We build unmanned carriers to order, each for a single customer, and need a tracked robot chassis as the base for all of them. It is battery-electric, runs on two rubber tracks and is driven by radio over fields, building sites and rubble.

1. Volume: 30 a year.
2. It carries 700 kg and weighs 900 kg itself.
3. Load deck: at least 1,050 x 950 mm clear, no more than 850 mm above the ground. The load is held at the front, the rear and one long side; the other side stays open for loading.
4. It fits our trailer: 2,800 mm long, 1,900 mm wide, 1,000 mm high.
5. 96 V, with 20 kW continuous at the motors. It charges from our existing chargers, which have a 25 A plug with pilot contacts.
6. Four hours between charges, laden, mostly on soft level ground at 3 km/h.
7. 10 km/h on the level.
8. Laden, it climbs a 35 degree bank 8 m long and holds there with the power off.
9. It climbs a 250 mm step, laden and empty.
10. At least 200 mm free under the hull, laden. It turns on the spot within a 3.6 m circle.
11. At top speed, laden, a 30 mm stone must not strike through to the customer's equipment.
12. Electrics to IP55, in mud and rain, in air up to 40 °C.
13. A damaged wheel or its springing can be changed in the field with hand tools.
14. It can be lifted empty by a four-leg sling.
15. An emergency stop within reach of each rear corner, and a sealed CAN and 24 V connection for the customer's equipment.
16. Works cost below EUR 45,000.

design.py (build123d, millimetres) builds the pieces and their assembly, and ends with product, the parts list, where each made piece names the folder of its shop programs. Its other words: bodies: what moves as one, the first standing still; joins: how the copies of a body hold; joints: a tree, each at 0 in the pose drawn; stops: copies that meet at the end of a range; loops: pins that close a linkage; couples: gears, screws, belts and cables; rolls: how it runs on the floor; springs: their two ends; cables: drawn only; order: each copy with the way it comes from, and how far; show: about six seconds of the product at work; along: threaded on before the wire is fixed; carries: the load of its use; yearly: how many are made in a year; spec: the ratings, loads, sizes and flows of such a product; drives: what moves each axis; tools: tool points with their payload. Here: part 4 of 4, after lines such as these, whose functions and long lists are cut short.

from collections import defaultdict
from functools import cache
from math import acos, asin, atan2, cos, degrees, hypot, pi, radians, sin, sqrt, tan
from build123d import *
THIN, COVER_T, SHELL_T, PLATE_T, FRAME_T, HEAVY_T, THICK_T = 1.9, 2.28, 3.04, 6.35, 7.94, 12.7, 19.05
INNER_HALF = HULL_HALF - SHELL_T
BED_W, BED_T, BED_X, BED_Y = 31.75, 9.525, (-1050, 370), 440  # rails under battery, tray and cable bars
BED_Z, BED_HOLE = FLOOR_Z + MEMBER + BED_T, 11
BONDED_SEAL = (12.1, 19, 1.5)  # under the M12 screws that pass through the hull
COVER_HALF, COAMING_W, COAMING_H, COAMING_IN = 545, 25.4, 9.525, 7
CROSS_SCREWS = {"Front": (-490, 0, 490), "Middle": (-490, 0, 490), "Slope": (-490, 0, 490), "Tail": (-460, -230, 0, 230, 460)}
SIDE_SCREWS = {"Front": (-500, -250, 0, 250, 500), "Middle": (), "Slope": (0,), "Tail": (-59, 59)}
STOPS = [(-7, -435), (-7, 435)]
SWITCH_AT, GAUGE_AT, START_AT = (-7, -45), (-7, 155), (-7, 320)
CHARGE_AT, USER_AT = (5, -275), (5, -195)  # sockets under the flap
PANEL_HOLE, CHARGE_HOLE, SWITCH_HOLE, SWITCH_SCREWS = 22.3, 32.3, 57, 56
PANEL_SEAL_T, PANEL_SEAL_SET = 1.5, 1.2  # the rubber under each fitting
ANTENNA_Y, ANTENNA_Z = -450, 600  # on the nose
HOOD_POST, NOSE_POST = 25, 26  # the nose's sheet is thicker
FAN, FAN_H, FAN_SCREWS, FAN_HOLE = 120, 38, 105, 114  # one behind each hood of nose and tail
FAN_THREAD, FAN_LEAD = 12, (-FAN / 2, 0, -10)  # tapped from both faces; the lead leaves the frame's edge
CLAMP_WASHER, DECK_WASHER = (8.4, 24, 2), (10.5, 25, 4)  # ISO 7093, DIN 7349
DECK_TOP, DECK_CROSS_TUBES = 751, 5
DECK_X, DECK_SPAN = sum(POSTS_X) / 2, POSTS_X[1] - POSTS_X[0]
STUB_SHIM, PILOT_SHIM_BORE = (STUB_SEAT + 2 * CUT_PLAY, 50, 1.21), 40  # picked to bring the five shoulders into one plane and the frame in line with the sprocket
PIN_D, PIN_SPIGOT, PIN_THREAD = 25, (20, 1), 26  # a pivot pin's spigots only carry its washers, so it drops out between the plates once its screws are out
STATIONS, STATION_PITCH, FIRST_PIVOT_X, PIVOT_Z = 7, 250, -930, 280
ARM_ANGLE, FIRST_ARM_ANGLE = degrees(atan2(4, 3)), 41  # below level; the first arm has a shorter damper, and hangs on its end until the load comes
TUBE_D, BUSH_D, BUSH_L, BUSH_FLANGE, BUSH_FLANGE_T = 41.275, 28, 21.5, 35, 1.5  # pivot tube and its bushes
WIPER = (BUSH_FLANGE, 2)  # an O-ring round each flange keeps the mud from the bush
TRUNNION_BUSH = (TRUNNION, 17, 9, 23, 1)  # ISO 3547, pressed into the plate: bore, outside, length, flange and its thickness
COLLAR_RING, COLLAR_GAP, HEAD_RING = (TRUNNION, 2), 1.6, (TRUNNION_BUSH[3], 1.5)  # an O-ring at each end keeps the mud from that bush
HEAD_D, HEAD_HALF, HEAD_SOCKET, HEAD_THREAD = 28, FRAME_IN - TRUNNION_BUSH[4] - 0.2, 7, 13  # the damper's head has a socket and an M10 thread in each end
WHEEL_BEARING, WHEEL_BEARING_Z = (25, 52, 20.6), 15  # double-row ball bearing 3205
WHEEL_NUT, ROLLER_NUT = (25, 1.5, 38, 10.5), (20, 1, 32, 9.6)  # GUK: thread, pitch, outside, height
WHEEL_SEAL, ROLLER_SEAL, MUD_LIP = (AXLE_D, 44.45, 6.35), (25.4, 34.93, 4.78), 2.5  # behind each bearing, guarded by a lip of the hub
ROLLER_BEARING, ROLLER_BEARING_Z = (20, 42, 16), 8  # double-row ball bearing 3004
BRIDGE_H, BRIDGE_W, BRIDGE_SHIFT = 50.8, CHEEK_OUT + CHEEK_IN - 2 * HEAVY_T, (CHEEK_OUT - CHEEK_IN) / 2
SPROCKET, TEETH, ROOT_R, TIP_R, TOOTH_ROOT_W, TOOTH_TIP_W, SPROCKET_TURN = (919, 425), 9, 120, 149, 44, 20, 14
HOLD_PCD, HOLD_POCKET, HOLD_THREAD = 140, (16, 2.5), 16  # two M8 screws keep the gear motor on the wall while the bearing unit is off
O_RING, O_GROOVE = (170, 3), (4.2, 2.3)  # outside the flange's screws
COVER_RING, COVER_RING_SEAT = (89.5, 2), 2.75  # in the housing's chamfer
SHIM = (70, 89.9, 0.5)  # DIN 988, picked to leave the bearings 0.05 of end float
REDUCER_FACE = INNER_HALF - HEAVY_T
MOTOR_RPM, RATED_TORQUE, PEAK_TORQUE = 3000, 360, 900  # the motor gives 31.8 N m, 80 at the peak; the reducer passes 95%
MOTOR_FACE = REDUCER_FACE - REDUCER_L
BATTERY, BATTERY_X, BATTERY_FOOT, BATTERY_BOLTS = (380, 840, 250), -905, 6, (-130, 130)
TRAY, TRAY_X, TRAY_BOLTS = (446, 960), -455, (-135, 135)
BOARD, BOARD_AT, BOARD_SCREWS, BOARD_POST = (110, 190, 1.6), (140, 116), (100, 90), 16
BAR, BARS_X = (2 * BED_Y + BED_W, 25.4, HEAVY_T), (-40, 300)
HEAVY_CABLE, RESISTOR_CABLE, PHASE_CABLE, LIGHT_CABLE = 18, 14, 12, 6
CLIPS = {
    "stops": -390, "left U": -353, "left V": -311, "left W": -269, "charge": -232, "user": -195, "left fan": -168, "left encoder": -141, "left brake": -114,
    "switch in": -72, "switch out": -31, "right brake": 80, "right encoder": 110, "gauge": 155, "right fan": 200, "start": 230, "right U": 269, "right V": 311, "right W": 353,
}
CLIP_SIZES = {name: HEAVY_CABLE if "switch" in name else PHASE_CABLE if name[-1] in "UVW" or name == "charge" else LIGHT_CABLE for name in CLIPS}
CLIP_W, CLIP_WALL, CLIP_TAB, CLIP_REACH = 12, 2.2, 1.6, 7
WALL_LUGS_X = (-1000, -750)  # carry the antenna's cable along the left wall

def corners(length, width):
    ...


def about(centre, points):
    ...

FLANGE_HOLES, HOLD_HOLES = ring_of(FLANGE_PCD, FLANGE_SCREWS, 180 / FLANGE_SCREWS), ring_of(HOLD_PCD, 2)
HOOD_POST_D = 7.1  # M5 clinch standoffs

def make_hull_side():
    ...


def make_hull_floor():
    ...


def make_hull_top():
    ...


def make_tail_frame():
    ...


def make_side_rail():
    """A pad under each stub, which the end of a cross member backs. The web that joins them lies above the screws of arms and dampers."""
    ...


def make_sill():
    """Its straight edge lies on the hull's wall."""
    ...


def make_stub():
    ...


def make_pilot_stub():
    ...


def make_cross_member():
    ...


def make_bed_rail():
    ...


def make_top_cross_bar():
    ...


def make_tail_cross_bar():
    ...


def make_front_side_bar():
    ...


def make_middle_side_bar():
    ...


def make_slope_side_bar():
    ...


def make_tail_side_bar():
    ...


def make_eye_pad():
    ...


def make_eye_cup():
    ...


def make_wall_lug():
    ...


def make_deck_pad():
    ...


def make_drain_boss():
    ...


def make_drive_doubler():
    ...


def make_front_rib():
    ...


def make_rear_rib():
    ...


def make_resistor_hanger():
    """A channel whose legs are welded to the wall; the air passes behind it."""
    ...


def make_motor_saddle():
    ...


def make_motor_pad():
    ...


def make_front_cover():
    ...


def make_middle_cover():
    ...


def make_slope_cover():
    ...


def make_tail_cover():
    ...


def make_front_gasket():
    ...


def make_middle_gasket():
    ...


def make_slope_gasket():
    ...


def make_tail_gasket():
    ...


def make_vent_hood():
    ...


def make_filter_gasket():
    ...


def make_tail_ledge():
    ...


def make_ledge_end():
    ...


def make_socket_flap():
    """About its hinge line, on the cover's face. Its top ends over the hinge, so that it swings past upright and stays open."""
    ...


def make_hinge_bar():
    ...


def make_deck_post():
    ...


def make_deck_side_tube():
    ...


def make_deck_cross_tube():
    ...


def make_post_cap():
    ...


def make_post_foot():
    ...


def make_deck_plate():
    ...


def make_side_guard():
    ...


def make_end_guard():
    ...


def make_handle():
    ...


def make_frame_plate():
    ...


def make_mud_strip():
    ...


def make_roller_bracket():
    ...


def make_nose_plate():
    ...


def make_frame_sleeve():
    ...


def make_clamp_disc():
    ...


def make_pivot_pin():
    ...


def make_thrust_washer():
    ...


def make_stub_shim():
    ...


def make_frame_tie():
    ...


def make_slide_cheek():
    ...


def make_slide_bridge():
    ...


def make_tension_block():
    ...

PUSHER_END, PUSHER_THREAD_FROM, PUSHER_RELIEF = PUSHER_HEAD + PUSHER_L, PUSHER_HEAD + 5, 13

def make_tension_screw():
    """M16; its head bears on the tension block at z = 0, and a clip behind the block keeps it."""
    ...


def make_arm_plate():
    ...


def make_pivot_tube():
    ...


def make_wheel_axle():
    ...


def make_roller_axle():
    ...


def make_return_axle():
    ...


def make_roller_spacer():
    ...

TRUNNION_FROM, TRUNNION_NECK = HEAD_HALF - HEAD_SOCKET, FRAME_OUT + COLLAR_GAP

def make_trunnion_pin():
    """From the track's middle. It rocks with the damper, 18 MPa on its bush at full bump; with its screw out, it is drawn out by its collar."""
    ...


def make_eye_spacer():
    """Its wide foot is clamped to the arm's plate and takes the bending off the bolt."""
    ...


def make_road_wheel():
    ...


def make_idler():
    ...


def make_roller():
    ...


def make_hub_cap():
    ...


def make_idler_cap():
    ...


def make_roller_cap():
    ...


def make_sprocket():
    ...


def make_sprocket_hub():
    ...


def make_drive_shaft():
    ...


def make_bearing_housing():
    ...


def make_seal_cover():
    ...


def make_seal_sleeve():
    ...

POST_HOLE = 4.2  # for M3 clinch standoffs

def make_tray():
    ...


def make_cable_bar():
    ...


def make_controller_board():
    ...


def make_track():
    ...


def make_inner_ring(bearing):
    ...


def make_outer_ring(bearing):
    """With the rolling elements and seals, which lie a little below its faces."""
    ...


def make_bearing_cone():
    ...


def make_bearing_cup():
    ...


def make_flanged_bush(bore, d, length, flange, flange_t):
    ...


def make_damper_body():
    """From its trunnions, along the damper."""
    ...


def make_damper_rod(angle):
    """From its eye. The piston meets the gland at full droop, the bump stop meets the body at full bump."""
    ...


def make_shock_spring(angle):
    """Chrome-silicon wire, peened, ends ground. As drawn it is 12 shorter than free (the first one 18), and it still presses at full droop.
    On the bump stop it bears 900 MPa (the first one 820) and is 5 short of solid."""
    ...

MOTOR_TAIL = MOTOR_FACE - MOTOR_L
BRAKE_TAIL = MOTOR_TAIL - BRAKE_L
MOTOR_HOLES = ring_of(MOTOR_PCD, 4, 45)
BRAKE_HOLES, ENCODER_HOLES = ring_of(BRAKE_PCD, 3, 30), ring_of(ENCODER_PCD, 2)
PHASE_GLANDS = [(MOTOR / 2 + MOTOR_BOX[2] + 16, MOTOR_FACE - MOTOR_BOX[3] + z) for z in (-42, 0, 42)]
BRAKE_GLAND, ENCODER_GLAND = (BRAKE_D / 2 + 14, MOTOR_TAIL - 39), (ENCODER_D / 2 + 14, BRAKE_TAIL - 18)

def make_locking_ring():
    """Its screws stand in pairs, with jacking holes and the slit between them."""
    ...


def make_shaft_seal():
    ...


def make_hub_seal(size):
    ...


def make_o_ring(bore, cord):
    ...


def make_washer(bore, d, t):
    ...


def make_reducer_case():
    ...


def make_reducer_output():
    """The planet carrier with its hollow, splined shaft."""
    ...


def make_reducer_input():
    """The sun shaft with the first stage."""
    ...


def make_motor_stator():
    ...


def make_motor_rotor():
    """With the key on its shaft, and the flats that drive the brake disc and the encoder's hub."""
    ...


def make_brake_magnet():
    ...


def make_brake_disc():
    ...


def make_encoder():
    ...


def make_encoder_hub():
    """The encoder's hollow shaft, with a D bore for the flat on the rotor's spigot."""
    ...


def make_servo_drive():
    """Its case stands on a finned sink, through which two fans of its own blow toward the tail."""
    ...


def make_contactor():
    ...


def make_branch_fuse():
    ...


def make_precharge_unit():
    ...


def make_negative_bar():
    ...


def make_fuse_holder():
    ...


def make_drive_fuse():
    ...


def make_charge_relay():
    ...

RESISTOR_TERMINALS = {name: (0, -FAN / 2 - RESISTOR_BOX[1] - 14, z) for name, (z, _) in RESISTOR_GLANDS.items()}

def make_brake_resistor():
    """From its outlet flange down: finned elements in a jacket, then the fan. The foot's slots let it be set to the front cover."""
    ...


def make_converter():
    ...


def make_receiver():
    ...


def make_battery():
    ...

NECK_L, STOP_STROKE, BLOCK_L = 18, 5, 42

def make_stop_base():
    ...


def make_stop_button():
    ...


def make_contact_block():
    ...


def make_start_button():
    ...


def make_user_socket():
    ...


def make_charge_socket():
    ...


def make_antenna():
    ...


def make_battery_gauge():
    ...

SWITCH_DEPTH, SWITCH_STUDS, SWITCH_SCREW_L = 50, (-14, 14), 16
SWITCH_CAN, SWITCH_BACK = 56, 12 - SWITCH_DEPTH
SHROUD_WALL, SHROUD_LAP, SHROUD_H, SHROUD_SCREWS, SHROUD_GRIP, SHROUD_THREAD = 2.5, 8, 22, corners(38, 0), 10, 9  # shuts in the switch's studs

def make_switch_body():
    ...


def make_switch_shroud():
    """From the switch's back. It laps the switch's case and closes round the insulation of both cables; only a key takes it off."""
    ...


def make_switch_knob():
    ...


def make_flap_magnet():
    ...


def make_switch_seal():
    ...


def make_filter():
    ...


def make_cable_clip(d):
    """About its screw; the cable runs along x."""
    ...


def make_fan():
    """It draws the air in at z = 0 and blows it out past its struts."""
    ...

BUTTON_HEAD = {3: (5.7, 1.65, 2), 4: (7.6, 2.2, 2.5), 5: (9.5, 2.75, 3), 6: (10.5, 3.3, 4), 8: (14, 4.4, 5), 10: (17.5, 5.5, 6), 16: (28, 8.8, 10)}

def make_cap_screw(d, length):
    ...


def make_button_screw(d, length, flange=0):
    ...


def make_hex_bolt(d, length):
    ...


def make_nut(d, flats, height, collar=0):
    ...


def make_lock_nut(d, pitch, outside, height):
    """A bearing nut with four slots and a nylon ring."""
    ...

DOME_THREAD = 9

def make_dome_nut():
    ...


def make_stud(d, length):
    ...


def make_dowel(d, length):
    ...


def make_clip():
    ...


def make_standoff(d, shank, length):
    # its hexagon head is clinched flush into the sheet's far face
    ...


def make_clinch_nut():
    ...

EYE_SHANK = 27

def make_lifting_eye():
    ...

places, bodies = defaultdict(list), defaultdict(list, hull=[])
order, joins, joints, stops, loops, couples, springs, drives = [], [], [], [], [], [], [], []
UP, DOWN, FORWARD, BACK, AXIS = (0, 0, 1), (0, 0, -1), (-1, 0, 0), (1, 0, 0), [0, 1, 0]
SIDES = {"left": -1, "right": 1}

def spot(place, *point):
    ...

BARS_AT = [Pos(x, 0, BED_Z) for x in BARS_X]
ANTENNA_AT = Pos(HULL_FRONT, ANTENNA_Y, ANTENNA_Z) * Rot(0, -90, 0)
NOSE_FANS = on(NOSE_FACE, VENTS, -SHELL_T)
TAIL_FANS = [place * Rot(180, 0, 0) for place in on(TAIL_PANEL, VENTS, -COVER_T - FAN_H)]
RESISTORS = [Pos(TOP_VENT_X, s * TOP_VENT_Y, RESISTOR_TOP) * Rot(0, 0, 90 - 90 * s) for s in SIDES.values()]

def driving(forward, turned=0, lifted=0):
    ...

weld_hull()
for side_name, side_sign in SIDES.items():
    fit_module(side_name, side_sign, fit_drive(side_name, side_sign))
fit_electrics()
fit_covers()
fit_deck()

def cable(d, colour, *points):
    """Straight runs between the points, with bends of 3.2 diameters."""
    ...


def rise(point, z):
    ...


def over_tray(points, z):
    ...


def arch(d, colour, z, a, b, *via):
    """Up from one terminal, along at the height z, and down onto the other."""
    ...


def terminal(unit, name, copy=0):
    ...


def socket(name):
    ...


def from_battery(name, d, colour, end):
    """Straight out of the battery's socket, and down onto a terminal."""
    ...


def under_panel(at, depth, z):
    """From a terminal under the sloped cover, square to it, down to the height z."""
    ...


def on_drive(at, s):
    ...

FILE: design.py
def to_tail(name, colour, start, z, rear, *via):
    """Up from a terminal, off the tray at the height z, down through its clips on both cable bars, and on to the tail."""
    d, y = CLIP_SIZES[name], CLIPS[name]
    clipped = [(x + s * (CLIP_W + 2 * d), y, BED_Z + BAR[2] + CLIP_WALL + d / 2) for x, s in zip(BARS_X, (-1, 1))]
    return cable(d, colour, *rise(start, z), *over_tray([*via, (TRAY[0] / 2 + 20, y)], z), *clipped, *reversed(rear))


def harness():
    neck, block, studs = NECK_L - PANEL_SEAL_SET, COVER_T + BLOCK_L, SWITCH_DEPTH - PANEL_SEAL_SET
    switch_in, switch_out = (under_panel(about(SWITCH_AT, [(0, y)])[0], studs, 545) for y in SWITCH_STUDS)
    linked = [under_panel((x + 10, y), block, 570) for x, y in STOPS]
    antenna = [spot(ANTENNA_AT, 0, 0, -z) for z in (neck, 60)]
    wall = [(x, -INNER_HALF + COAMING_H + CLIP_WALL + LIGHT_CABLE / 2, ANTENNA_Z) for x in (WALL_LUGS_X[0] - 40, WALL_LUGS_X[-1] + 40)]
    bond = under_panel(about(SWITCH_AT, corners(SWITCH_SCREWS, SWITCH_SCREWS))[0], SWITCH_SCREW_L - 5 - PANEL_SEAL_SET, 600)
    on_battery = BED_Z + BATTERY[2] + 2.5
    ahead = lambda name, z: (SPROCKET[0] - 130, CLIPS[name], z)  # where a lead has climbed to pass over the gear motors
    cables = [
        from_battery("+", HEAVY_CABLE, "orange", terminal("Fuse holder", "in")),
        from_battery("-", HEAVY_CABLE, "black", terminal("Negative bar", "battery")),
        from_battery("charge", PHASE_CABLE, "orange", terminal("Charge relay", "battery")),
        from_battery("data", 5, "grey", socket("battery")),
        to_tail("switch in", "orange", terminal("Fuse holder", "out"), 490, [*switch_in, (880, switch_in[1][1], 545), ahead("switch in", 545)]),
        to_tail("switch out", "orange", terminal("Contactor", "in"), 530, [*switch_out, ahead("switch out", 545)]),
        to_tail("charge", "orange", terminal("Charge relay", "socket"), 536, [*under_panel(CHARGE_AT, neck, 597), (910, CHARGE_AT[1] + 43, 597), ahead("charge", 597)], (-75, CLIPS["charge"])),
        arch(4, "grey", 612, terminal("Charge relay", "interlock"), socket("charge")),
        arch(4, "orange", 484, terminal("Contactor", "in"), terminal("Branch fuse", "in")),
        arch(4, "orange", 452, terminal("Branch fuse", "out"), terminal("Converter", "+")),
        arch(4, "black", 460, terminal("Negative bar", "converter"), terminal("Converter", "-"), (-115, 120)),
        arch(3, "orange", 436, terminal("Branch fuse", "out"), terminal("Precharge unit", "in")),
        arch(3, "orange", 480, terminal("Contactor", "out"), terminal("Precharge unit", "out")),
        arch(LIGHT_CABLE, "red", 470, terminal("Converter", "out"), socket("supply"), (-45, 212), (135, 212)),
        arch(4, "grey", 476, terminal("Contactor", "coil"), socket("contactor"), (120, -51)),
        arch(4, "grey", 456, terminal("Precharge unit", "coil"), socket("precharge"), (97, 97)),
        arch(4, "grey", 620, terminal("Receiver", "signal"), socket("receiver")),
        cable(LIGHT_CABLE, "black", *antenna, *wall, *rise(terminal("Receiver", "antenna"), ANTENNA_Z)[::-1]),
        cable(4, "green", *bond, (800, bond[1][1], 600), *rise(spot(BARS_AT[1], 0, -BED_Y, BAR[2] + BUTTON_HEAD[10][1]), 600)[::-1]),
        to_tail("stops", "yellow", socket("stops"), 640, [*under_panel(STOPS[0], block, 570), (880, STOPS[0][1], 570), ahead("stops", 570)]),
        cable(LIGHT_CABLE, "yellow", *linked[0], (1030, -380, 570), (1030, 380, 570), *linked[1][::-1]),
        to_tail("user", "grey", socket("user"), 600, [*under_panel(USER_AT, neck, 600), ahead("user", 600)]),
        to_tail("gauge", "grey", socket("gauge"), 480, [*under_panel(GAUGE_AT, neck, 595), ahead("gauge", 595)]),
        to_tail("start", "grey", socket("start"), 590, [*under_panel(START_AT, neck, 600), (935, CLIPS["start"], 600), ahead("start", 600)]),
    ]
    for k, (name, s) in enumerate(SIDES.items()):
        drive = lambda post: terminal("Servo drive", post, k)
        tail_fan, nose_fan = rise(spot(TAIL_FANS[k], *FAN_LEAD), 560), rise(spot(NOSE_FANS[1 - k], *FAN_LEAD), on_battery)
        power, control = (spot(RESISTORS[k], *at) for at in RESISTOR_TERMINALS.values())
        lane = power[1] - s * 5 * RESISTOR_CABLE
        cables += [
            arch(PHASE_CABLE, "orange", 530, terminal("Contactor", "out"), terminal("Drive fuse", "in", k)),
            arch(PHASE_CABLE, "orange", 568, terminal("Drive fuse", "out", k), drive("+")),
            arch(PHASE_CABLE, "black", 590, terminal("Negative bar", name), drive("-")),
            cable(RESISTOR_CABLE, "white", *rise(drive("resistor"), power[2]), (-250, lane, power[2]), (power[0], lane, power[2]), power),
            cable(LIGHT_CABLE, "grey", control, (control[0], s * 280, control[2]), *rise(socket("resistors"), control[2])[::-1]),
            *(to_tail(f"{name} {phase}", "orange", drive(phase), 566, [*rise(on_drive(at, s), 622), ahead(f"{name} {phase}", 622)]) for phase, at in zip("UVW", PHASE_GLANDS[::s])),
            to_tail(f"{name} encoder", "green", drive("encoder"), 548, [*rise(on_drive(ENCODER_GLAND, s), 497), (815, s * ENCODER_GLAND[1], 480), (600, CLIPS[f"{name} encoder"], 400)], (115, s * 190)),
            to_tail(f"{name} brake", "grey", socket(f"{name} brake"), 560, [*rise(on_drive(BRAKE_GLAND, s), 570), (860, s * BRAKE_GLAND[1], 570), ahead(f"{name} brake", 570)]),
            arch(LIGHT_CABLE, "purple", 578, drive("control"), socket(f"{name} drive")),
            to_tail(f"{name} fan", "black", socket("tail fans"), 610, [*tail_fan, (980, tail_fan[1][1], 560), ahead(f"{name} fan", 560)]),
            cable(4, "black", *nose_fan, (BATTERY_X + BATTERY[0] / 2, nose_fan[1][1], on_battery), *rise(socket("nose fans"), on_battery)[::-1]),
        ]
    return cables


def copies(piece, shape):
    return [place * shape for place in places[piece]]


if __name__ == "__main__":
    assembly = Compound(children=[
        *copies("Hull floor", make_hull_floor()),  # Hull floor
        *copies("Hull side", make_hull_side()),  # Hull side
        *copies("Hull top", make_hull_top()),  # Hull top
        *copies("Tail frame", make_tail_frame()),  # Tail frame
        *copies("Side rail", make_side_rail()),  # Side rail
        *copies("Sill", make_sill()),  # Sill
        *copies("Stub", make_stub()),  # Stub
        *copies("Pilot stub", make_pilot_stub()),  # Pilot stub
        *copies("Cross member", make_cross_member()),  # Cross member
        *copies("Bed rail", make_bed_rail()),  # Bed rail
        *copies("Drive doubler", make_drive_doubler()),  # Drive doubler
        *copies("Front rib", make_front_rib()),  # Front rib
        *copies("Rear rib", make_rear_rib()),  # Rear rib
        *copies("Resistor hanger", make_resistor_hanger()),  # Resistor hanger
        *copies("Motor saddle", make_motor_saddle()),  # Motor saddle
        *copies("Motor pad", make_motor_pad()),  # Motor pad
        *copies("Wall lug", make_wall_lug()),  # Wall lug
        *copies("Eye cup", make_eye_cup()),  # Eye cup
        *copies("Drain boss", make_drain_boss()),  # Drain boss
        *copies("Top cross bar", make_top_cross_bar()),  # Top cross bar
        *copies("Tail cross bar", make_tail_cross_bar()),  # Tail cross bar
        *copies("Front side bar", make_front_side_bar()),  # Front side bar
        *copies("Middle side bar", make_middle_side_bar()),  # Middle side bar
        *copies("Slope side bar", make_slope_side_bar()),  # Slope side bar
        *copies("Tail side bar", make_tail_side_bar()),  # Tail side bar
        *copies("Eye pad", make_eye_pad()),  # Eye pad
        *copies("Deck pad", make_deck_pad()),  # Deck pad
        *copies("Front cover", make_front_cover()),  # Front cover
        *copies("Middle cover", make_middle_cover()),  # Middle cover
        *copies("Slope cover", make_slope_cover()),  # Slope cover
        *copies("Tail cover", make_tail_cover()),  # Tail cover
        *copies("Front gasket", make_front_gasket()),  # Front gasket
        *copies("Middle gasket", make_middle_gasket()),  # Middle gasket
        *copies("Slope gasket", make_slope_gasket()),  # Slope gasket
        *copies("Tail gasket", make_tail_gasket()),  # Tail gasket
        *copies("Vent hood", make_vent_hood()),  # Vent hood
        *copies("Filter gasket", make_filter_gasket()),  # Filter gasket
        *copies("Tail ledge", make_tail_ledge()),  # Tail ledge
        *copies("Ledge end", make_ledge_end()),  # Ledge end
        *copies("Socket flap", make_socket_flap()),  # Socket flap
        *copies("Hinge bar", make_hinge_bar()),  # Hinge bar
        *copies("Deck plate", make_deck_plate()),  # Deck plate
        *copies("Deck side tube", make_deck_side_tube()),  # Deck side tube
        *copies("Deck cross tube", make_deck_cross_tube()),  # Deck cross tube
        *copies("Deck post", make_deck_post()),  # Deck post
        *copies("Post foot", make_post_foot()),  # Post foot
        *copies("Post cap", make_post_cap()),  # Post cap
        *copies("Side guard", make_side_guard()),  # Side guard
        *copies("End guard", make_end_guard()),  # End guard
        *copies("Handle", make_handle()),  # Handle
        *copies("Frame plate", make_frame_plate()),  # Frame plate
        *copies("Mud strip", make_mud_strip()),  # Mud strip
        *copies("Roller bracket", make_roller_bracket()),  # Roller bracket
        *copies("Nose plate", make_nose_plate()),  # Nose plate
        *copies("Frame sleeve", make_frame_sleeve()),  # Frame sleeve
        *copies("Clamp disc", make_clamp_disc()),  # Clamp disc
        *copies("Pivot pin", make_pivot_pin()),  # Pivot pin
        *copies("Thrust washer", make_thrust_washer()),  # Thrust washer
        *copies("Frame tie", make_frame_tie()),  # Frame tie
        *copies("Slide cheek", make_slide_cheek()),  # Slide cheek
        *copies("Slide bridge", make_slide_bridge()),  # Slide bridge
        *copies("Tension block", make_tension_block()),  # Tension block
        *copies("Tension screw", make_tension_screw()),  # Tension screw
        *copies("Arm plate", make_arm_plate()),  # Arm plate
        *copies("Pivot tube", make_pivot_tube()),  # Pivot tube
        *copies("Wheel axle", make_wheel_axle()),  # Wheel axle
        *copies("Roller axle", make_roller_axle()),  # Roller axle
        *copies("Return axle", make_return_axle()),  # Return axle
        *copies("Roller spacer", make_roller_spacer()),  # Roller spacer
        *copies("Trunnion pin", make_trunnion_pin()),  # Trunnion pin
        *copies("Eye spacer", make_eye_spacer()),  # Eye spacer
        *copies("Road wheel", make_road_wheel()),  # Road wheel
        *copies("Idler", make_idler()),  # Idler
        *copies("Roller", make_roller()),  # Roller
        *copies("Hub cap", make_hub_cap()),  # Hub cap
        *copies("Idler cap", make_idler_cap()),  # Idler cap
        *copies("Roller cap", make_roller_cap()),  # Roller cap
        *copies("Sprocket", make_sprocket()),  # Sprocket
        *copies("Sprocket hub", make_sprocket_hub()),  # Sprocket hub
        *copies("Drive shaft", make_drive_shaft()),  # Drive shaft
        *copies("Bearing housing", make_bearing_housing()),  # Bearing housing
        *copies("Seal cover", make_seal_cover()),  # Seal cover
        *copies("Seal sleeve", make_seal_sleeve()),  # Seal sleeve
        *copies("Tray", make_tray()),  # Tray
        *copies("Cable bar", make_cable_bar()),  # Cable bar
        *copies("Controller board", make_controller_board()),  # Controller board
        *copies("Track", make_track()),  # Track
        *copies("Wheel inner ring", make_inner_ring(WHEEL_BEARING)),  # Wheel inner ring
        *copies("Wheel outer ring", make_outer_ring(WHEEL_BEARING)),  # Wheel outer ring
        *copies("Roller inner ring", make_inner_ring(ROLLER_BEARING)),  # Roller inner ring
        *copies("Roller outer ring", make_outer_ring(ROLLER_BEARING)),  # Roller outer ring
        *copies("Bearing cone", make_bearing_cone()),  # Bearing cone
        *copies("Bearing cup", make_bearing_cup()),  # Bearing cup
        *copies("Pivot bush", make_flanged_bush(PIN_D, BUSH_D, BUSH_L, BUSH_FLANGE, BUSH_FLANGE_T)),  # Pivot bush
        *copies("Trunnion bush", make_flanged_bush(*TRUNNION_BUSH)),  # Trunnion bush
        *copies("Damper body", make_damper_body()),  # Damper body
        *copies("Damper rod", make_damper_rod(ARM_ANGLE)),  # Damper rod
        *copies("Shock spring", make_shock_spring(ARM_ANGLE)),  # Shock spring
        *copies("First damper body", make_damper_body()),  # First damper body
        *copies("First damper rod", make_damper_rod(FIRST_ARM_ANGLE)),  # First damper rod
        *copies("First shock spring", make_shock_spring(FIRST_ARM_ANGLE)),  # First shock spring
        *copies("Locking ring", make_locking_ring()),  # Locking ring
        *copies("Shaft seal", make_shaft_seal()),  # Shaft seal
        *copies("Wheel seal", make_hub_seal(WHEEL_SEAL)),  # Wheel seal
        *copies("Roller seal", make_hub_seal(ROLLER_SEAL)),  # Roller seal
        *copies("Pivot wiper", make_o_ring(*WIPER)),  # Pivot wiper
        *copies("Collar wiper", make_o_ring(*COLLAR_RING)),  # Collar wiper
        *copies("Head wiper", make_o_ring(*HEAD_RING)),  # Head wiper
        *copies("Flange O-ring", make_o_ring(*O_RING)),  # Flange O-ring
        *copies("Cover O-ring", make_o_ring(*COVER_RING)),  # Cover O-ring
        *copies("Shim", make_washer(*SHIM)),  # Shim
        *copies("Stub shim", make_stub_shim()),  # Stub shim
        *copies("Pilot shim", make_washer(PILOT_SHIM_BORE, *STUB_SHIM[1:])),  # Pilot shim
        *copies("Bonded seal", make_washer(*BONDED_SEAL)),  # Bonded seal
        *copies("Reducer case", make_reducer_case()),  # Reducer case
        *copies("Reducer output", make_reducer_output()),  # Reducer output
        *copies("Reducer input", make_reducer_input()),  # Reducer input
        *copies("Motor stator", make_motor_stator()),  # Motor stator
        *copies("Motor rotor", make_motor_rotor()),  # Motor rotor
        *copies("Brake magnet", make_brake_magnet()),  # Brake magnet
        *copies("Brake disc", make_brake_disc()),  # Brake disc
        *copies("Encoder", make_encoder()),  # Encoder
        *copies("Encoder hub", make_encoder_hub()),  # Encoder hub
        *copies("Battery", make_battery()),  # Battery
        *copies("Servo drive", make_servo_drive()),  # Servo drive
        *copies("Contactor", make_contactor()),  # Contactor
        *copies("Branch fuse", make_branch_fuse()),  # Branch fuse
        *copies("Precharge unit", make_precharge_unit()),  # Precharge unit
        *copies("Negative bar", make_negative_bar()),  # Negative bar
        *copies("Fuse holder", make_fuse_holder()),  # Fuse holder
        *copies("Drive fuse", make_drive_fuse()),  # Drive fuse
        *copies("Charge relay", make_charge_relay()),  # Charge relay
        *copies("Brake resistor", make_brake_resistor()),  # Brake resistor
        *copies("Converter", make_converter()),  # Converter
        *copies("Receiver", make_receiver()),  # Receiver
        *copies("Antenna", make_antenna()),  # Antenna
        *copies("Stop base", make_stop_base()),  # Stop base
        *copies("Stop button", make_stop_button()),  # Stop button
        *copies("Contact block", make_contact_block()),  # Contact block
        *copies("Switch body", make_switch_body()),  # Switch body
        *copies("Switch knob", make_switch_knob()),  # Switch knob
        *copies("Switch shroud", make_switch_shroud()),  # Switch shroud
        *copies("Battery gauge", make_battery_gauge()),  # Battery gauge
        *copies("Start button", make_start_button()),  # Start button
        *copies("User socket", make_user_socket()),  # User socket
        *copies("Charge socket", make_charge_socket()),  # Charge socket
        *copies("Flap magnet", make_flap_magnet()),  # Flap magnet
        *copies("Panel seal", make_washer(22, 29, PANEL_SEAL_T)),  # Panel seal
        *copies("Charge seal", make_washer(32, 44, PANEL_SEAL_T)),  # Charge seal
        *copies("Switch seal", make_switch_seal()),  # Switch seal
        *copies("Light clip", make_cable_clip(LIGHT_CABLE)),  # Light clip
        *copies("Phase clip", make_cable_clip(PHASE_CABLE)),  # Phase clip
        *copies("Heavy clip", make_cable_clip(HEAVY_CABLE)),  # Heavy clip
        *copies("Filter", make_filter()),  # Filter
        *copies("Panel nut", make_nut(22, 27, 5)),  # Panel nut
        *copies("Charge nut", make_nut(32, 38, 5)),  # Charge nut

        *copies("Fan", make_fan()),  # Fan
        *copies("Lifting eye", make_lifting_eye()),  # Lifting eye
        *copies("Nose screw", make_button_screw(16, 35)),  # Nose screw
        *copies("Eye plug", make_button_screw(16, 20)),  # Eye plug
        *copies("Wheel nut", make_lock_nut(*WHEEL_NUT)),  # Wheel nut
        *copies("Roller nut", make_lock_nut(*ROLLER_NUT)),  # Roller nut
        *copies("Pivot screw", make_button_screw(16, 30)),  # Pivot screw
        *copies("Disc screw", make_cap_screw(16, 40)),  # Disc screw
        *copies("Flange screw", make_cap_screw(12, 50)),  # Flange screw
        *copies("Motor screw", make_cap_screw(12, 40)),  # Motor screw
        *copies("Brake screw", make_cap_screw(8, 45)),  # Brake screw
        *copies("Encoder screw", make_cap_screw(4, 12)),  # Encoder screw
        *copies("Seal cover screw", make_cap_screw(6, 16)),  # Seal cover screw
        *copies("Hub screw", make_cap_screw(5, 16)),  # Hub screw
        *copies("Bed screw", make_cap_screw(10, 16)),  # Bed screw
        *copies("Drive screw", make_cap_screw(6, 16)),  # Drive screw
        *copies("Unit screw", make_cap_screw(5, 12)),  # Unit screw
        *copies("Shock bolt", make_button_screw(10, 85)),  # Shock bolt
        *copies("Trunnion screw", make_button_screw(10, 30)),  # Trunnion screw
        *copies("Tie screw", make_button_screw(10, 25)),  # Tie screw
        *copies("Tensioner screw", make_button_screw(8, 20)),  # Tensioner screw
        *copies("Reducer screw", make_button_screw(8, 25)),  # Reducer screw
        *copies("Flat cap screw", make_button_screw(5, 20)),  # Flat cap screw
        *copies("Cover screw", make_button_screw(6, 14, flange=13.6)),  # Cover screw
        *copies("Resistor screw", make_button_screw(6, 12, flange=13.6)),  # Resistor screw
        *copies("Hood screw", make_button_screw(5, 10)),  # Hood screw
        *copies("Clip screw", make_button_screw(5, 8)),  # Clip screw
        *copies("Fan screw", make_button_screw(4, 12)),  # Fan screw
        *copies("Switch screw", make_button_screw(4, 16)),  # Switch screw
        *copies("Magnet screw", make_button_screw(4, 8)),  # Magnet screw
        *copies("Board screw", make_button_screw(3, 8)),  # Board screw
        *copies("Deck bolt", make_hex_bolt(10, 20)),  # Deck bolt
        *copies("Drain plug", make_hex_bolt(12, 16)),  # Drain plug
        *copies("Deck washer", make_washer(*DECK_WASHER)),  # Deck washer
        *copies("Clamp washer", make_washer(*CLAMP_WASHER)),  # Clamp washer
        *copies("Shock nut", make_nut(10, 16, 8.4, 3)),  # Shock nut
        *copies("Switch nut", make_nut(4, 7, 3.2, 1.8)),  # Switch nut
        *copies("Dome nut", make_dome_nut()),  # Dome nut
        *copies("Tail stud", make_stud(6, 22)),  # Tail stud
        *copies("Screw clip", make_clip()),  # Screw clip
        *copies("Hinge pin", make_dowel(4, 16)),  # Hinge pin
        *copies("Clinch nut", make_clinch_nut()),  # Clinch nut
        *copies("Hood standoff", make_standoff(5, HOOD_POST_D, HOOD_POST)),  # Hood standoff
        *copies("Nose standoff", make_standoff(5, HOOD_POST_D, NOSE_POST)),  # Nose standoff
        *copies("Board standoff", make_standoff(3, POST_HOLE, BOARD_POST)),  # Board standoff
    ])


def thread(male, d, pitch, start, end):
    return {"male": male, "d": d, "pitch": pitch, "from": list(start), "to": list(end)}


def made(folder, material, finish, **more):
    return {"folder": folder, "material": material, "finish": finish, **more}


S235, S355, C45, CRMO, WEAR = "mild steel S235", "structural steel S355", "steel C45", "alloy steel 42CrMo4", "wear steel 450 HB"
STAINLESS, A356, ALLOY, SHEET_ALLOY = "stainless steel 420", "aluminium A356", "aluminium 6061-T6", "aluminium 5052-H32"
SPRING_STRIP, RUBBER, SPONGE = "stainless spring steel 301", "rubber EPDM", "foam"
GREEN, BLACK, CAP_BLUE, SAND, ZINC = "#1f5c40 paint", "#14181f paint", "#26344a paint", "#8f9c8c paint", "zinc steel"
WHEEL_BEARING_NAME, ROLLER_BEARING_NAME = "double-row ball bearing 3205-2RS C3, 25 x 52 x 20.6", "double-row ball bearing 3004-2RS C3, 20 x 42 x 16"
TAPER_BEARING_NAME = "tapered roller bearing 30210, 50 x 90 x 21.75"
SHOCK = "coil-over shock absorber 156 from trunnions to eye, stroke 60, with end cushion and spring 70 N/mm"
FIRST_SHOCK = "coil-over shock absorber 122 from trunnions to eye, stroke 26, with end cushion and spring 125 N/mm"
HEAD_THREADS = [thread(False, 10, 1.5, (0, s * TRUNNION_FROM, 0), (0, s * (TRUNNION_FROM - HEAD_THREAD), 0)) for s in (-1, 1)]
REDUCER = "two-stage planetary reducer 12:1, size 180, hollow output splined JIS D 2001 45 x 16 x 2.5, 1000 N m peak, 2000 in an emergency stop"
SERVO = "servo motor 96 V 10 kW 3000 rpm, 180 flange"
BRAKE = "spring-applied brake 80 N m, 24 V 50 W, with lockable hand release"
ENCODER = "hollow-shaft encoder 5 V, 2500 lines"
STOP = "emergency stop switch, latching mushroom 40, M22"
MAIN_SWITCH = "rotary battery switch 150 V, 400 A continuous, 1000 A for 10 s, off and on by quarter turns"

product = {
    "name": "Tracked robot chassis",
    "yearly": 30,
    "pieces": {
        "Hull floor": made("hull_floor", S235, GREEN),
        "Hull side": made("hull_side", S235, GREEN),
        "Hull top": made("hull_top", S235, GREEN),
        "Tail frame": made("tail_frame", S235, GREEN),
        "Side rail": made("side_rail", S355, GREEN),
        "Sill": made("sill", S235, GREEN),
        "Stub": made("stub", S355, GREEN),
        "Pilot stub": made("pilot_stub", S355, GREEN),
        "Cross member": made("cross_member", S355, GREEN),
        "Bed rail": made("bed_rail", S235, GREEN),
        "Drive doubler": made("drive_doubler", S235, GREEN),
        "Front rib": made("front_rib", S235, GREEN),
        "Rear rib": made("rear_rib", S235, GREEN),
        "Resistor hanger": made("resistor_hanger", S235, GREEN),
        "Motor saddle": made("motor_saddle", S235, GREEN),
        "Motor pad": made("motor_pad", RUBBER, "black rubber"),
        "Wall lug": made("wall_lug", S235, GREEN),
        "Eye cup": made("eye_cup", S235, GREEN),
        "Drain boss": made("drain_boss", S235, GREEN),
        "Top cross bar": made("top_cross_bar", S235, GREEN),
        "Tail cross bar": made("tail_cross_bar", S235, GREEN, threads=[thread(False, 6, 1, (x, 0, 0), (x, 0, COAMING_H)) for x in CROSS_SCREWS["Tail"]]),
        "Front side bar": made("front_side_bar", S235, GREEN),
        "Middle side bar": made("middle_side_bar", S235, GREEN),
        "Slope side bar": made("slope_side_bar", S235, GREEN),
        "Tail side bar": made("tail_side_bar", S235, GREEN, threads=[thread(False, 6, 1, (x, 0, 0), (x, 0, COAMING_H)) for x in SIDE_SCREWS["Tail"]]),
        "Eye pad": made("eye_pad", S235, GREEN),
        "Deck pad": made("deck_pad", S235, GREEN),
        "Front cover": made("front_cover", S235, GREEN),
        "Middle cover": made("middle_cover", S235, GREEN),
        "Slope cover": made("slope_cover", S235, GREEN),
        "Tail cover": made("tail_cover", S235, GREEN),
        "Front gasket": made("front_gasket", SPONGE, "black rubber"),
        "Middle gasket": made("middle_gasket", SPONGE, "black rubber"),
        "Slope gasket": made("slope_gasket", SPONGE, "black rubber"),
        "Tail gasket": made("tail_gasket", SPONGE, "black rubber"),
        "Vent hood": made("vent_hood", S235, GREEN),
        "Filter gasket": made("filter_gasket", SPONGE, "black rubber"),
        "Tail ledge": made("tail_ledge", S235, GREEN),
        "Ledge end": made("ledge_end", S235, GREEN),
        "Socket flap": made("socket_flap", S235, GREEN),
        "Hinge bar": made("hinge_bar", S235, GREEN),
        "Deck plate": made("deck_plate", S355, GREEN),
        "Deck side tube": made("deck_side_tube", S355, GREEN),
        "Deck cross tube": made("deck_cross_tube", S355, GREEN),
        "Deck post": made("deck_post", S355, GREEN),
        "Post foot": made("post_foot", S235, GREEN),
        "Post cap": made("post_cap", S235, GREEN),
        "Side guard": made("side_guard", S355, GREEN),
        "End guard": made("end_guard", S355, GREEN),
        "Handle": made("handle", S235, GREEN),
        "Frame plate": made("frame_plate", S355, GREEN),
        "Mud strip": made("mud_strip", S235, GREEN),
        "Roller bracket": made("roller_bracket", S355, GREEN),
        "Nose plate": made("nose_plate", S355, GREEN),
        "Frame sleeve": made("frame_sleeve", S355, ZINC),
        "Clamp disc": made("clamp_disc", C45, ZINC),
        "Pivot pin": made("pivot_pin", CRMO, "nickel"),
        "Thrust washer": made("thrust_washer", SPRING_STRIP, "stainless steel"),
        "Stub shim": made("stub_shim", SPRING_STRIP, "stainless steel"),
        "Frame tie": made("frame_tie", C45, ZINC),
        "Slide cheek": made("slide_cheek", S355, GREEN),
        "Slide bridge": made("slide_bridge", S355, GREEN, threads=[thread(False, 16, 2, (-BRIDGE_SHIFT, 0, 0), (-BRIDGE_SHIFT, 0, THICK_T))]),
        "Tension block": made("tension_block", C45, ZINC),
        "Tension screw": made("tension_screw", C45, ZINC, threads=[thread(True, 16, 2, (0, 0, PUSHER_THREAD_FROM), (0, 0, PUSHER_END))]),
        "Arm plate": made("arm_plate", S355, GREEN),
        "Pivot tube": made("pivot_tube", S355, GREEN),
        "Wheel axle": made("wheel_axle", S355, GREEN),
        "Roller axle": made("roller_axle", S355, GREEN),
        "Return axle": made("return_axle", C45, ZINC),
        "Roller spacer": made("roller_spacer", C45, ZINC),
        "Trunnion pin": made("trunnion_pin", STAINLESS, "stainless steel"),
        "Eye spacer": made("eye_spacer", C45, ZINC),
        "Road wheel": made("road_wheel", A356, BLACK),
        "Idler": made("idler", A356, BLACK),
        "Roller": made("roller", ALLOY, BLACK),
        "Hub cap": made("hub_cap", ALLOY, CAP_BLUE),
        "Idler cap": made("idler_cap", ALLOY, BLACK),
        "Roller cap": made("roller_cap", ALLOY, BLACK),
        "Sprocket": made("sprocket", WEAR, SAND),
        "Sprocket hub": made("sprocket_hub", CRMO, SAND),
        "Drive shaft": made("drive_shaft", CRMO, "steel"),
        "Bearing housing": made("bearing_housing", S355, BLACK),
        "Seal cover": made("seal_cover", ALLOY, BLACK),
        "Seal sleeve": made("seal_sleeve", STAINLESS, "stainless steel"),
        "Tray": made("tray", SHEET_ALLOY, "aluminium"),
        "Cable bar": made("cable_bar", ALLOY, "aluminium"),
        "Controller board": made("controller_board", "FR4", "green plastic"),
        "Track": {"bought": "rubber track 250 x 90 x 56 with steel cores and cords", "material": "rubber NR", "finish": "#4a5260 plastic", "grams": 45000},
        "Wheel inner ring": {"bought": WHEEL_BEARING_NAME, "finish": "steel", "grams": 60},
        "Wheel outer ring": {"bought": WHEEL_BEARING_NAME, "finish": "steel", "grams": 120},
        "Roller inner ring": {"bought": ROLLER_BEARING_NAME, "finish": "steel", "grams": 30},
        "Roller outer ring": {"bought": ROLLER_BEARING_NAME, "finish": "steel", "grams": 60},
        "Bearing cone": {"bought": TAPER_BEARING_NAME, "finish": "steel", "grams": 360},
        "Bearing cup": {"bought": TAPER_BEARING_NAME, "finish": "steel", "grams": 180},
        "Pivot bush": {"bought": "flanged plain bush ISO 3547 25 x 28 x 21.5, bronze with PTFE lining", "material": "phosphor bronze", "finish": "bronze", "grams": 26},
        "Trunnion bush": {"bought": "flanged plain bush ISO 3547 15 x 17 x 9, bronze with PTFE lining", "material": "phosphor bronze", "finish": "bronze", "grams": 5},
        "Damper body": {"bought": SHOCK, "finish": "black paint", "grams": 370, "threads": HEAD_THREADS},
        "Damper rod": {"bought": SHOCK, "finish": "chrome", "grams": 190},
        "Shock spring": {"bought": SHOCK, "material": "spring steel", "finish": "black paint", "grams": 520},
        "First damper body": {"bought": FIRST_SHOCK, "finish": "black paint", "grams": 370, "threads": HEAD_THREADS},
        "First damper rod": {"bought": FIRST_SHOCK, "finish": "chrome", "grams": 170},
        "First shock spring": {"bought": FIRST_SHOCK, "material": "spring steel", "finish": "black paint", "grams": 570},
        "Locking ring": {"bought": "keyless locking assembly 50 x 80 x 20, twelve clamp screws, 1770 N m", "finish": "blackened steel", "grams": 480},
        "Shaft seal": {"bought": "double-lip shaft seal 60 x 80 x 8", "material": "rubber NBR", "finish": "black rubber", "grams": 30},
        "Wheel seal": {"bought": "double-lip hub seal 31.75 x 44.45 x 6.35 with stainless running sleeve", "material": "rubber NBR", "finish": "black rubber", "grams": 12},
        "Roller seal": {"bought": "double-lip hub seal 25.4 x 34.93 x 4.78 with stainless running sleeve", "material": "rubber NBR", "finish": "black rubber", "grams": 6},
        "Pivot wiper": {"bought": "ORING 35x2"},
        "Collar wiper": {"bought": "ORING 15x2"},
        "Head wiper": {"bought": "ORING 23x1.5"},
        "Flange O-ring": {"bought": "ORING 170x3"},
        "Cover O-ring": {"bought": "ORING 89.5x2"},
        "Shim": {"bought": "shim ring DIN 988 70 x 90 x 0.5", "finish": "steel", "grams": 10},
        "Pilot shim": {"bought": "shim ring DIN 988 40 x 50 x 1.2", "finish": "steel", "grams": 6},
        "Bonded seal": {"bought": "bonded seal M12, steel washer with NBR lip", "finish": ZINC, "grams": 2},
        "Reducer case": {"bought": REDUCER, "finish": "dark grey paint", "grams": 15000, "threads": [thread(False, 12, 1.75, (*p, REDUCER_FACE), (*p, REDUCER_FACE - 26)) for p in FLANGE_HOLES]
                         + [thread(False, 12, 1.75, (*p, MOTOR_FACE), (*p, MOTOR_FACE + 26)) for p in MOTOR_HOLES]
                         + [thread(False, 8, 1.25, (*p, REDUCER_FACE), (*p, REDUCER_FACE - HOLD_THREAD)) for p in HOLD_HOLES]},
        "Reducer output": {"bought": REDUCER, "finish": "steel", "grams": 4500},
        "Reducer input": {"bought": REDUCER, "finish": "steel", "grams": 2500},
        "Motor stator": {"bought": SERVO, "finish": "black paint", "grams": 23000, "threads": [thread(False, 8, 1.25, (*p, MOTOR_TAIL), (*p, MOTOR_TAIL + 18)) for p in BRAKE_HOLES]},
        "Motor rotor": {"bought": SERVO, "finish": "steel", "grams": 10000},
        "Brake magnet": {"bought": BRAKE, "finish": "zinc steel", "grams": 6000, "threads": [thread(False, 4, 0.7, (*p, BRAKE_TAIL), (*p, BRAKE_TAIL + 12)) for p in ENCODER_HOLES]},
        "Brake disc": {"bought": BRAKE, "finish": "steel", "grams": 600},
        "Encoder": {"bought": ENCODER, "finish": "black plastic", "grams": 160},
        "Encoder hub": {"bought": ENCODER, "finish": "steel", "grams": 40},
        "Battery": {"bought": "lithium iron phosphate battery 96 V 120 Ah, 360 A continuous, 720 A for 10 s, with protection board (BMS), thermistors and insulation monitor", "finish": "dark grey paint", "grams": 105000},
        "Servo drive": {"bought": "servo drive 96 V, 120 A rated, 300 A for 10 s, with finned heat sink, fans, brake chopper, CAN and safe torque off", "finish": "aluminium", "grams": 6500},
        "Contactor": {"bought": "sealed DC contactor 500 A, coil 24 V", "finish": "black plastic", "grams": 450},
        "Branch fuse": {"bought": "fuse holder with 10 A 150 V fuse", "finish": "black plastic", "grams": 50},
        "Precharge unit": {"bought": "precharge relay 24 V with resistor 47 ohm 50 W and thermal cut-out", "finish": "aluminium", "grams": 180},
        "Negative bar": {"bought": "bus bar 600 A, four studs", "finish": "black plastic", "grams": 450},
        "Fuse holder": {"bought": "fuse holder with 400 A 150 V fuse", "finish": "black plastic", "grams": 250},
        "Drive fuse": {"bought": "fuse holder with 200 A 150 V fuse", "finish": "black plastic", "grams": 150},
        "Charge relay": {"bought": "two-pole charging relay 150 V 40 A with 25 A fuse, 12 V pilot coil and NC interlock contact", "finish": "black plastic", "grams": 400},
        "Brake resistor": {"bought": "fan-cooled braking resistor 1.5 ohm 1500 W, sealed finned elements in a steel jacket, with fan 24 V 18 W and NC thermostat 160 C", "finish": ZINC, "grams": 5100},
        "Converter": {"bought": "isolated converter 96 V to 24 V 300 W with input fuse", "finish": "aluminium", "grams": 1200},
        "Receiver": {"bought": "radio receiver 433 MHz, 5 V, serial output", "finish": "black plastic", "grams": 60},
        "Antenna": {"bought": "puck antenna 433 MHz, M22", "finish": "black plastic", "grams": 60, "threads": [thread(True, 22, 1.5, (0, 0, 0), (0, 0, -NECK_L))]},
        "Stop base": {"bought": STOP, "finish": "#f2cf1d plastic", "grams": 35, "threads": [thread(True, 22, 1.5, (0, 0, 0), (0, 0, -NECK_L))]},
        "Stop button": {"bought": STOP, "finish": "#d8232a plastic", "grams": 20},
        "Contact block": {"bought": "contact block, two NC contacts 24 V 6 A, with M22 collar", "finish": "black plastic", "grams": 50, "threads": [thread(False, 22, 1.5, (0, 0, 0), (0, 0, -NECK_L))]},
        "Switch body": {"bought": MAIN_SWITCH, "finish": "#e4e8e6 plastic", "grams": 420, "threads": [thread(False, 4, 0.7, (*p, SWITCH_BACK), (*p, SWITCH_BACK + SHROUD_THREAD)) for p in SHROUD_SCREWS]},
        "Switch knob": {"bought": MAIN_SWITCH, "finish": "#1f7fd0 plastic", "grams": 30},
        "Switch shroud": {"bought": "terminal cover of the battery switch, IP2X, flame-retardant, with two cable entries 18", "material": "PC", "finish": "black plastic", "grams": 28},
        "Battery gauge": {"bought": "battery gauge 24 V, CAN, M22", "finish": "light grey plastic", "grams": 40, "threads": [thread(True, 22, 1.5, (0, 0, 0), (0, 0, -NECK_L))]},
        "Start button": {"bought": "sealed push button 24 V, M22", "finish": "stainless steel", "grams": 40, "threads": [thread(True, 22, 1.5, (0, 0, 0), (0, 0, -NECK_L))]},
        "User socket": {"bought": "sealed socket for CAN and 24 V, M22, with cap", "finish": "black plastic", "grams": 30, "threads": [thread(True, 22, 1.5, (0, 0, 0), (0, 0, -NECK_L))]},
        "Charge socket": {"bought": "sealed charging socket 120 V 25 A with pilot contacts, M32, with cap", "finish": "black plastic", "grams": 70, "threads": [thread(True, 32, 1.5, (0, 0, 0), (0, 0, -NECK_L))]},
        "Flap magnet": {"bought": "neodymium pot magnet 16 x 14 with M4 thread, 15 N", "finish": "nickel", "grams": 20, "threads": [thread(False, 4, 0.7, (0, 0, 0), (0, 0, 7))]},
        "Panel seal": {"bought": "panel seal 22 x 29 x 1.5", "material": "rubber NBR", "finish": "black rubber", "grams": 1},
        "Charge seal": {"bought": "panel seal 32 x 44 x 1.5", "material": "rubber NBR", "finish": "black rubber", "grams": 1},
        "Switch seal": {"bought": "flange gasket 70 x 70 x 1.5", "material": "rubber NBR", "finish": "black rubber", "grams": 4},
        "Light clip": {"bought": "rubber-lined cable clip DIN 3016, 6 x 12", "finish": ZINC, "grams": 5},
        "Phase clip": {"bought": "rubber-lined cable clip DIN 3016, 12 x 12", "finish": ZINC, "grams": 8},
        "Heavy clip": {"bought": "rubber-lined cable clip DIN 3016, 18 x 12", "finish": ZINC, "grams": 10},
        "Filter": {"bought": "pleated water-repellent air filter 152 x 160 x 18, IP55", "finish": "dark grey plastic", "grams": 90},
        "Panel nut": {"bought": "panel nut M22x1.5", "finish": "brass", "grams": 10, "threads": [thread(False, 22, 1.5, (0, 0, 0), (0, 0, 5))]},
        "Charge nut": {"bought": "panel nut M32x1.5", "finish": "brass", "grams": 18, "threads": [thread(False, 32, 1.5, (0, 0, 0), (0, 0, 5))]},
        "Fan": {"bought": "fan 120 x 38, 24 V 18 W, IP68", "finish": "black plastic", "grams": 350,
                "threads": [thread(False, 4, 0.7, (*p, a), (*p, b)) for p in corners(FAN_SCREWS, FAN_SCREWS) for a, b in ((0, -FAN_THREAD), (-FAN_H, FAN_THREAD - FAN_H))]},
        "Lifting eye": {"bought": "eye bolt DIN 580 M16", "finish": ZINC, "grams": 280, "threads": [thread(True, 16, 2, (0, 0, 0), (0, 0, -EYE_SHANK))]},
        "Nose screw": {"bought": "button head socket screw M16 x 35", "finish": ZINC, "grams": 77, "threads": [thread(True, 16, 2, (0, 0, 0), (0, 0, -35))]},
        "Eye plug": {"bought": "button head socket screw M16 x 20", "finish": ZINC, "grams": 55, "threads": [thread(True, 16, 2, (0, 0, 0), (0, 0, -20))]},
        "Wheel nut": {"bought": "self-locking bearing nut GUK M25x1.5", "finish": ZINC, "grams": 40, "threads": [thread(False, *WHEEL_NUT[:2], (0, 0, 0), (0, 0, WHEEL_NUT[3]))]},
        "Roller nut": {"bought": "self-locking bearing nut GUK M20x1", "finish": ZINC, "grams": 28, "threads": [thread(False, *ROLLER_NUT[:2], (0, 0, 0), (0, 0, ROLLER_NUT[3]))]},
        "Pivot screw": {"bought": "button head socket screw M16 x 30", "finish": ZINC, "grams": 70, "threads": [thread(True, 16, 2, (0, 0, 0), (0, 0, -30))]},
        "Disc screw": {"bought": "ISO4762 M16x40", "finish": ZINC},
        "Flange screw": {"bought": "ISO4762 M12x50", "finish": ZINC},
        "Motor screw": {"bought": "ISO4762 M12x40", "finish": ZINC},
        "Brake screw": {"bought": "ISO4762 M8x45", "finish": ZINC},
        "Encoder screw": {"bought": "ISO4762 M4x12", "finish": ZINC},
        "Seal cover screw": {"bought": "ISO4762 M6x16", "finish": ZINC},
        "Hub screw": {"bought": "ISO4762 M5x16", "finish": ZINC},
        "Bed screw": {"bought": "ISO4762 M10x16", "finish": ZINC},
        "Drive screw": {"bought": "ISO4762 M6x16", "finish": ZINC},
        "Unit screw": {"bought": "ISO4762 M5x12", "finish": ZINC},
        "Shock bolt": {"bought": "ISO7380 M10x85", "finish": ZINC},
        "Trunnion screw": {"bought": "ISO7380 M10x30", "finish": ZINC},
        "Tie screw": {"bought": "ISO7380 M10x25", "finish": ZINC},
        "Tensioner screw": {"bought": "ISO7380 M8x20", "finish": ZINC},
        "Reducer screw": {"bought": "ISO7380 M8x25", "finish": ZINC},
        "Flat cap screw": {"bought": "ISO7380 M5x20", "finish": ZINC},
        "Cover screw": {"bought": "flanged button head socket screw M6 x 14", "finish": ZINC, "grams": 4, "threads": [thread(True, 6, 1, (0, 0, 0), (0, 0, -14))]},
        "Resistor screw": {"bought": "flanged button head socket screw M6 x 12", "finish": ZINC, "grams": 4, "threads": [thread(True, 6, 1, (0, 0, 0), (0, 0, -12))]},
        "Hood screw": {"bought": "ISO7380 M5x10", "finish": ZINC},
        "Clip screw": {"bought": "ISO7380 M5x8", "finish": ZINC},
        "Fan screw": {"bought": "ISO7380 M4x12", "finish": ZINC},
        "Switch screw": {"bought": "ISO7380 M4x16", "finish": ZINC},
        "Magnet screw": {"bought": "ISO7380 M4x8", "finish": ZINC},
        "Board screw": {"bought": "ISO7380 M3x8", "finish": ZINC},
        "Deck bolt": {"bought": "ISO4017 M10x20", "finish": ZINC},
        "Drain plug": {"bought": "ISO4017 M12x16", "finish": ZINC},
        "Deck washer": {"bought": "heavy washer DIN 7349 10.5 x 25 x 4", "finish": ZINC, "grams": 13},
        "Clamp washer": {"bought": "large washer ISO 7093 8.4 x 24 x 2", "finish": ZINC, "grams": 6},
        "Shock nut": {"bought": "ISO7040 M10", "finish": ZINC},
        "Switch nut": {"bought": "ISO10511 M4", "finish": ZINC},
        "Dome nut": {"bought": "flanged dome nut M6", "finish": ZINC, "grams": 5, "threads": [thread(False, 6, 1, (0, 0, 0), (0, 0, DOME_THREAD))]},
        "Tail stud": {"bought": "ROD M6x22", "finish": ZINC},
        "Screw clip": {"bought": "DIN6799 9", "finish": ZINC},
        "Hinge pin": {"bought": "ISO2338 4x16", "finish": ZINC},
        "Clinch nut": {"bought": "CLINCH M6", "finish": "steel"},
        "Hood standoff": {"bought": "STANDOFF M5x25", "finish": ZINC},
        "Nose standoff": {"bought": "STANDOFF M5x26", "finish": ZINC},
        "Board standoff": {"bought": "STANDOFF M3x16", "finish": ZINC},
    },
    "bodies": dict(bodies),
    "joins": joins,
    "joints": joints,
    "stops": stops,
    "loops": loops,
    "couples": couples,
    "springs": springs,
    "drives": drives,
    "tools": [{"on": "Deck plate-1", "at": [DECK_X, 0, DECK_TOP], "payload_kg": 700}],
    "carries": [{"on": ["Deck plate-1"], "newtons": 6870}],
    # 96 V rail: battery, 360 A continuous and 720 A for 10 s; both drives draw 240 A at their rating and 600 A at their peak, which they hold for 10 s.
    #   95 mm2 through the 400 A fuse, the main switch and the contactor; a 200 A fuse and 35 mm2 on to each servo drive, back over the negative bar.
    #   A 10 A branch fuse ahead of the contactor feeds the converter and the precharge unit.
    #   The charging socket is dead until the charger's pilot closes the charge relay; that fuses it at 25 A, and its interlock contact opens the drives' safe torque off.
    #   Neither pole lies on the hull, and the battery watches the insulation; a green lead bonds the sloped cover to the hull.
    #   The main switch's input stays live, so a screwed shroud covers its studs from a hand at the brakes' release levers.
    # Braking: into the battery, which is charged to 80%. Above 108 V each drive's chopper feeds its resistor, 7.8 kW for 5 s and 1.5 kW without end;
    #   the controller then slows the robot to what the resistors bear, 0.7 m/s laden down 20 degrees.
    #   Each resistor hangs on a white silicone cable, 2 x 6 mm2 for 180 C: 32 A without end, and 72 A for 5 s warm it by 4 K.
    #   A grey lead of four cores joins its fan and its thermostat to the board. The fan runs while the chopper works, and until the resistor has cooled:
    #   it blows 0.03 m3/s through the fins and out of the top vent, 42 K warmer, so that this heat stays out of the hull.
    #   Both thermostats lie in the safe-torque-off loop: if one opens, the drives let go, and the board drops the brakes and the contactor.
    # 24 V rail: converter, 12.5 A; it supplies the controller board, 9 A. 5 V and 3.3 V rails: on the board, 0.3 A.
    # Motors: each from its servo drive by three 35 mm2 phases, 120 A rated and 300 A peak. Encoders: each to its drive by a shielded cable.
    # Brakes, 2.1 A each, the contactor's coil and the precharge relay: switched outputs of the board, fed through the first channel of both stop buttons.
    #   Each coil empties into a 50 V clamp, so the brakes bite 0.06 s after a stop button is pressed.
    # Stop buttons: their contact blocks lie in series on one yellow cable; the second channel feeds the drives' safe-torque-off inputs.
    # Fans, 0.75 A each: three switched outputs of the board, for nose, tail and resistors; the tail pair rests while the resistors' fans run.
    #   The nose pair blows in and the tail pair out, 0.07 m3/s. That air (84 W/K) and the hull's skin (42 W/K) carry off the 4.2 kW lost at the rated 20 kW
    #   with a rise of 33 K, and the battery lies in the cool end.
    # Start button and radio receiver: inputs of the board. CAN: the board to both drives, the battery, the gauge and the user socket.
    # Each lead ends in a lug or a keyed plug, and those of the sloped and the tail cover have slack to lift them off
    "cables": harness(),
    "order": order,
    "rolls": {"along": list(FORWARD), "wheels": []},
    "show": [
        {"move": driving(-4 * STATION_PITCH), "seconds": 1},
        *({"move": driving((k - 4) * STATION_PITCH, lifted=k), "seconds": 0.3, "steady": True} for k in range(1, STATIONS + 2)),
        {"move": driving(4 * STATION_PITCH, turned=60), "seconds": 0.9},
        {"move": driving(4 * STATION_PITCH), "seconds": 0.9},
        {"move": driving(0), "seconds": 1},
    ],
    "spec": {
        "size": [2480, 1670, None],
        "grams": 900000, "volts": 96, "watts": 20000, "run_hours": 4, "ip": 55,
        "loads": [{"joint": "left sprocket", "newton_metres": PEAK_TORQUE}],
    },
}
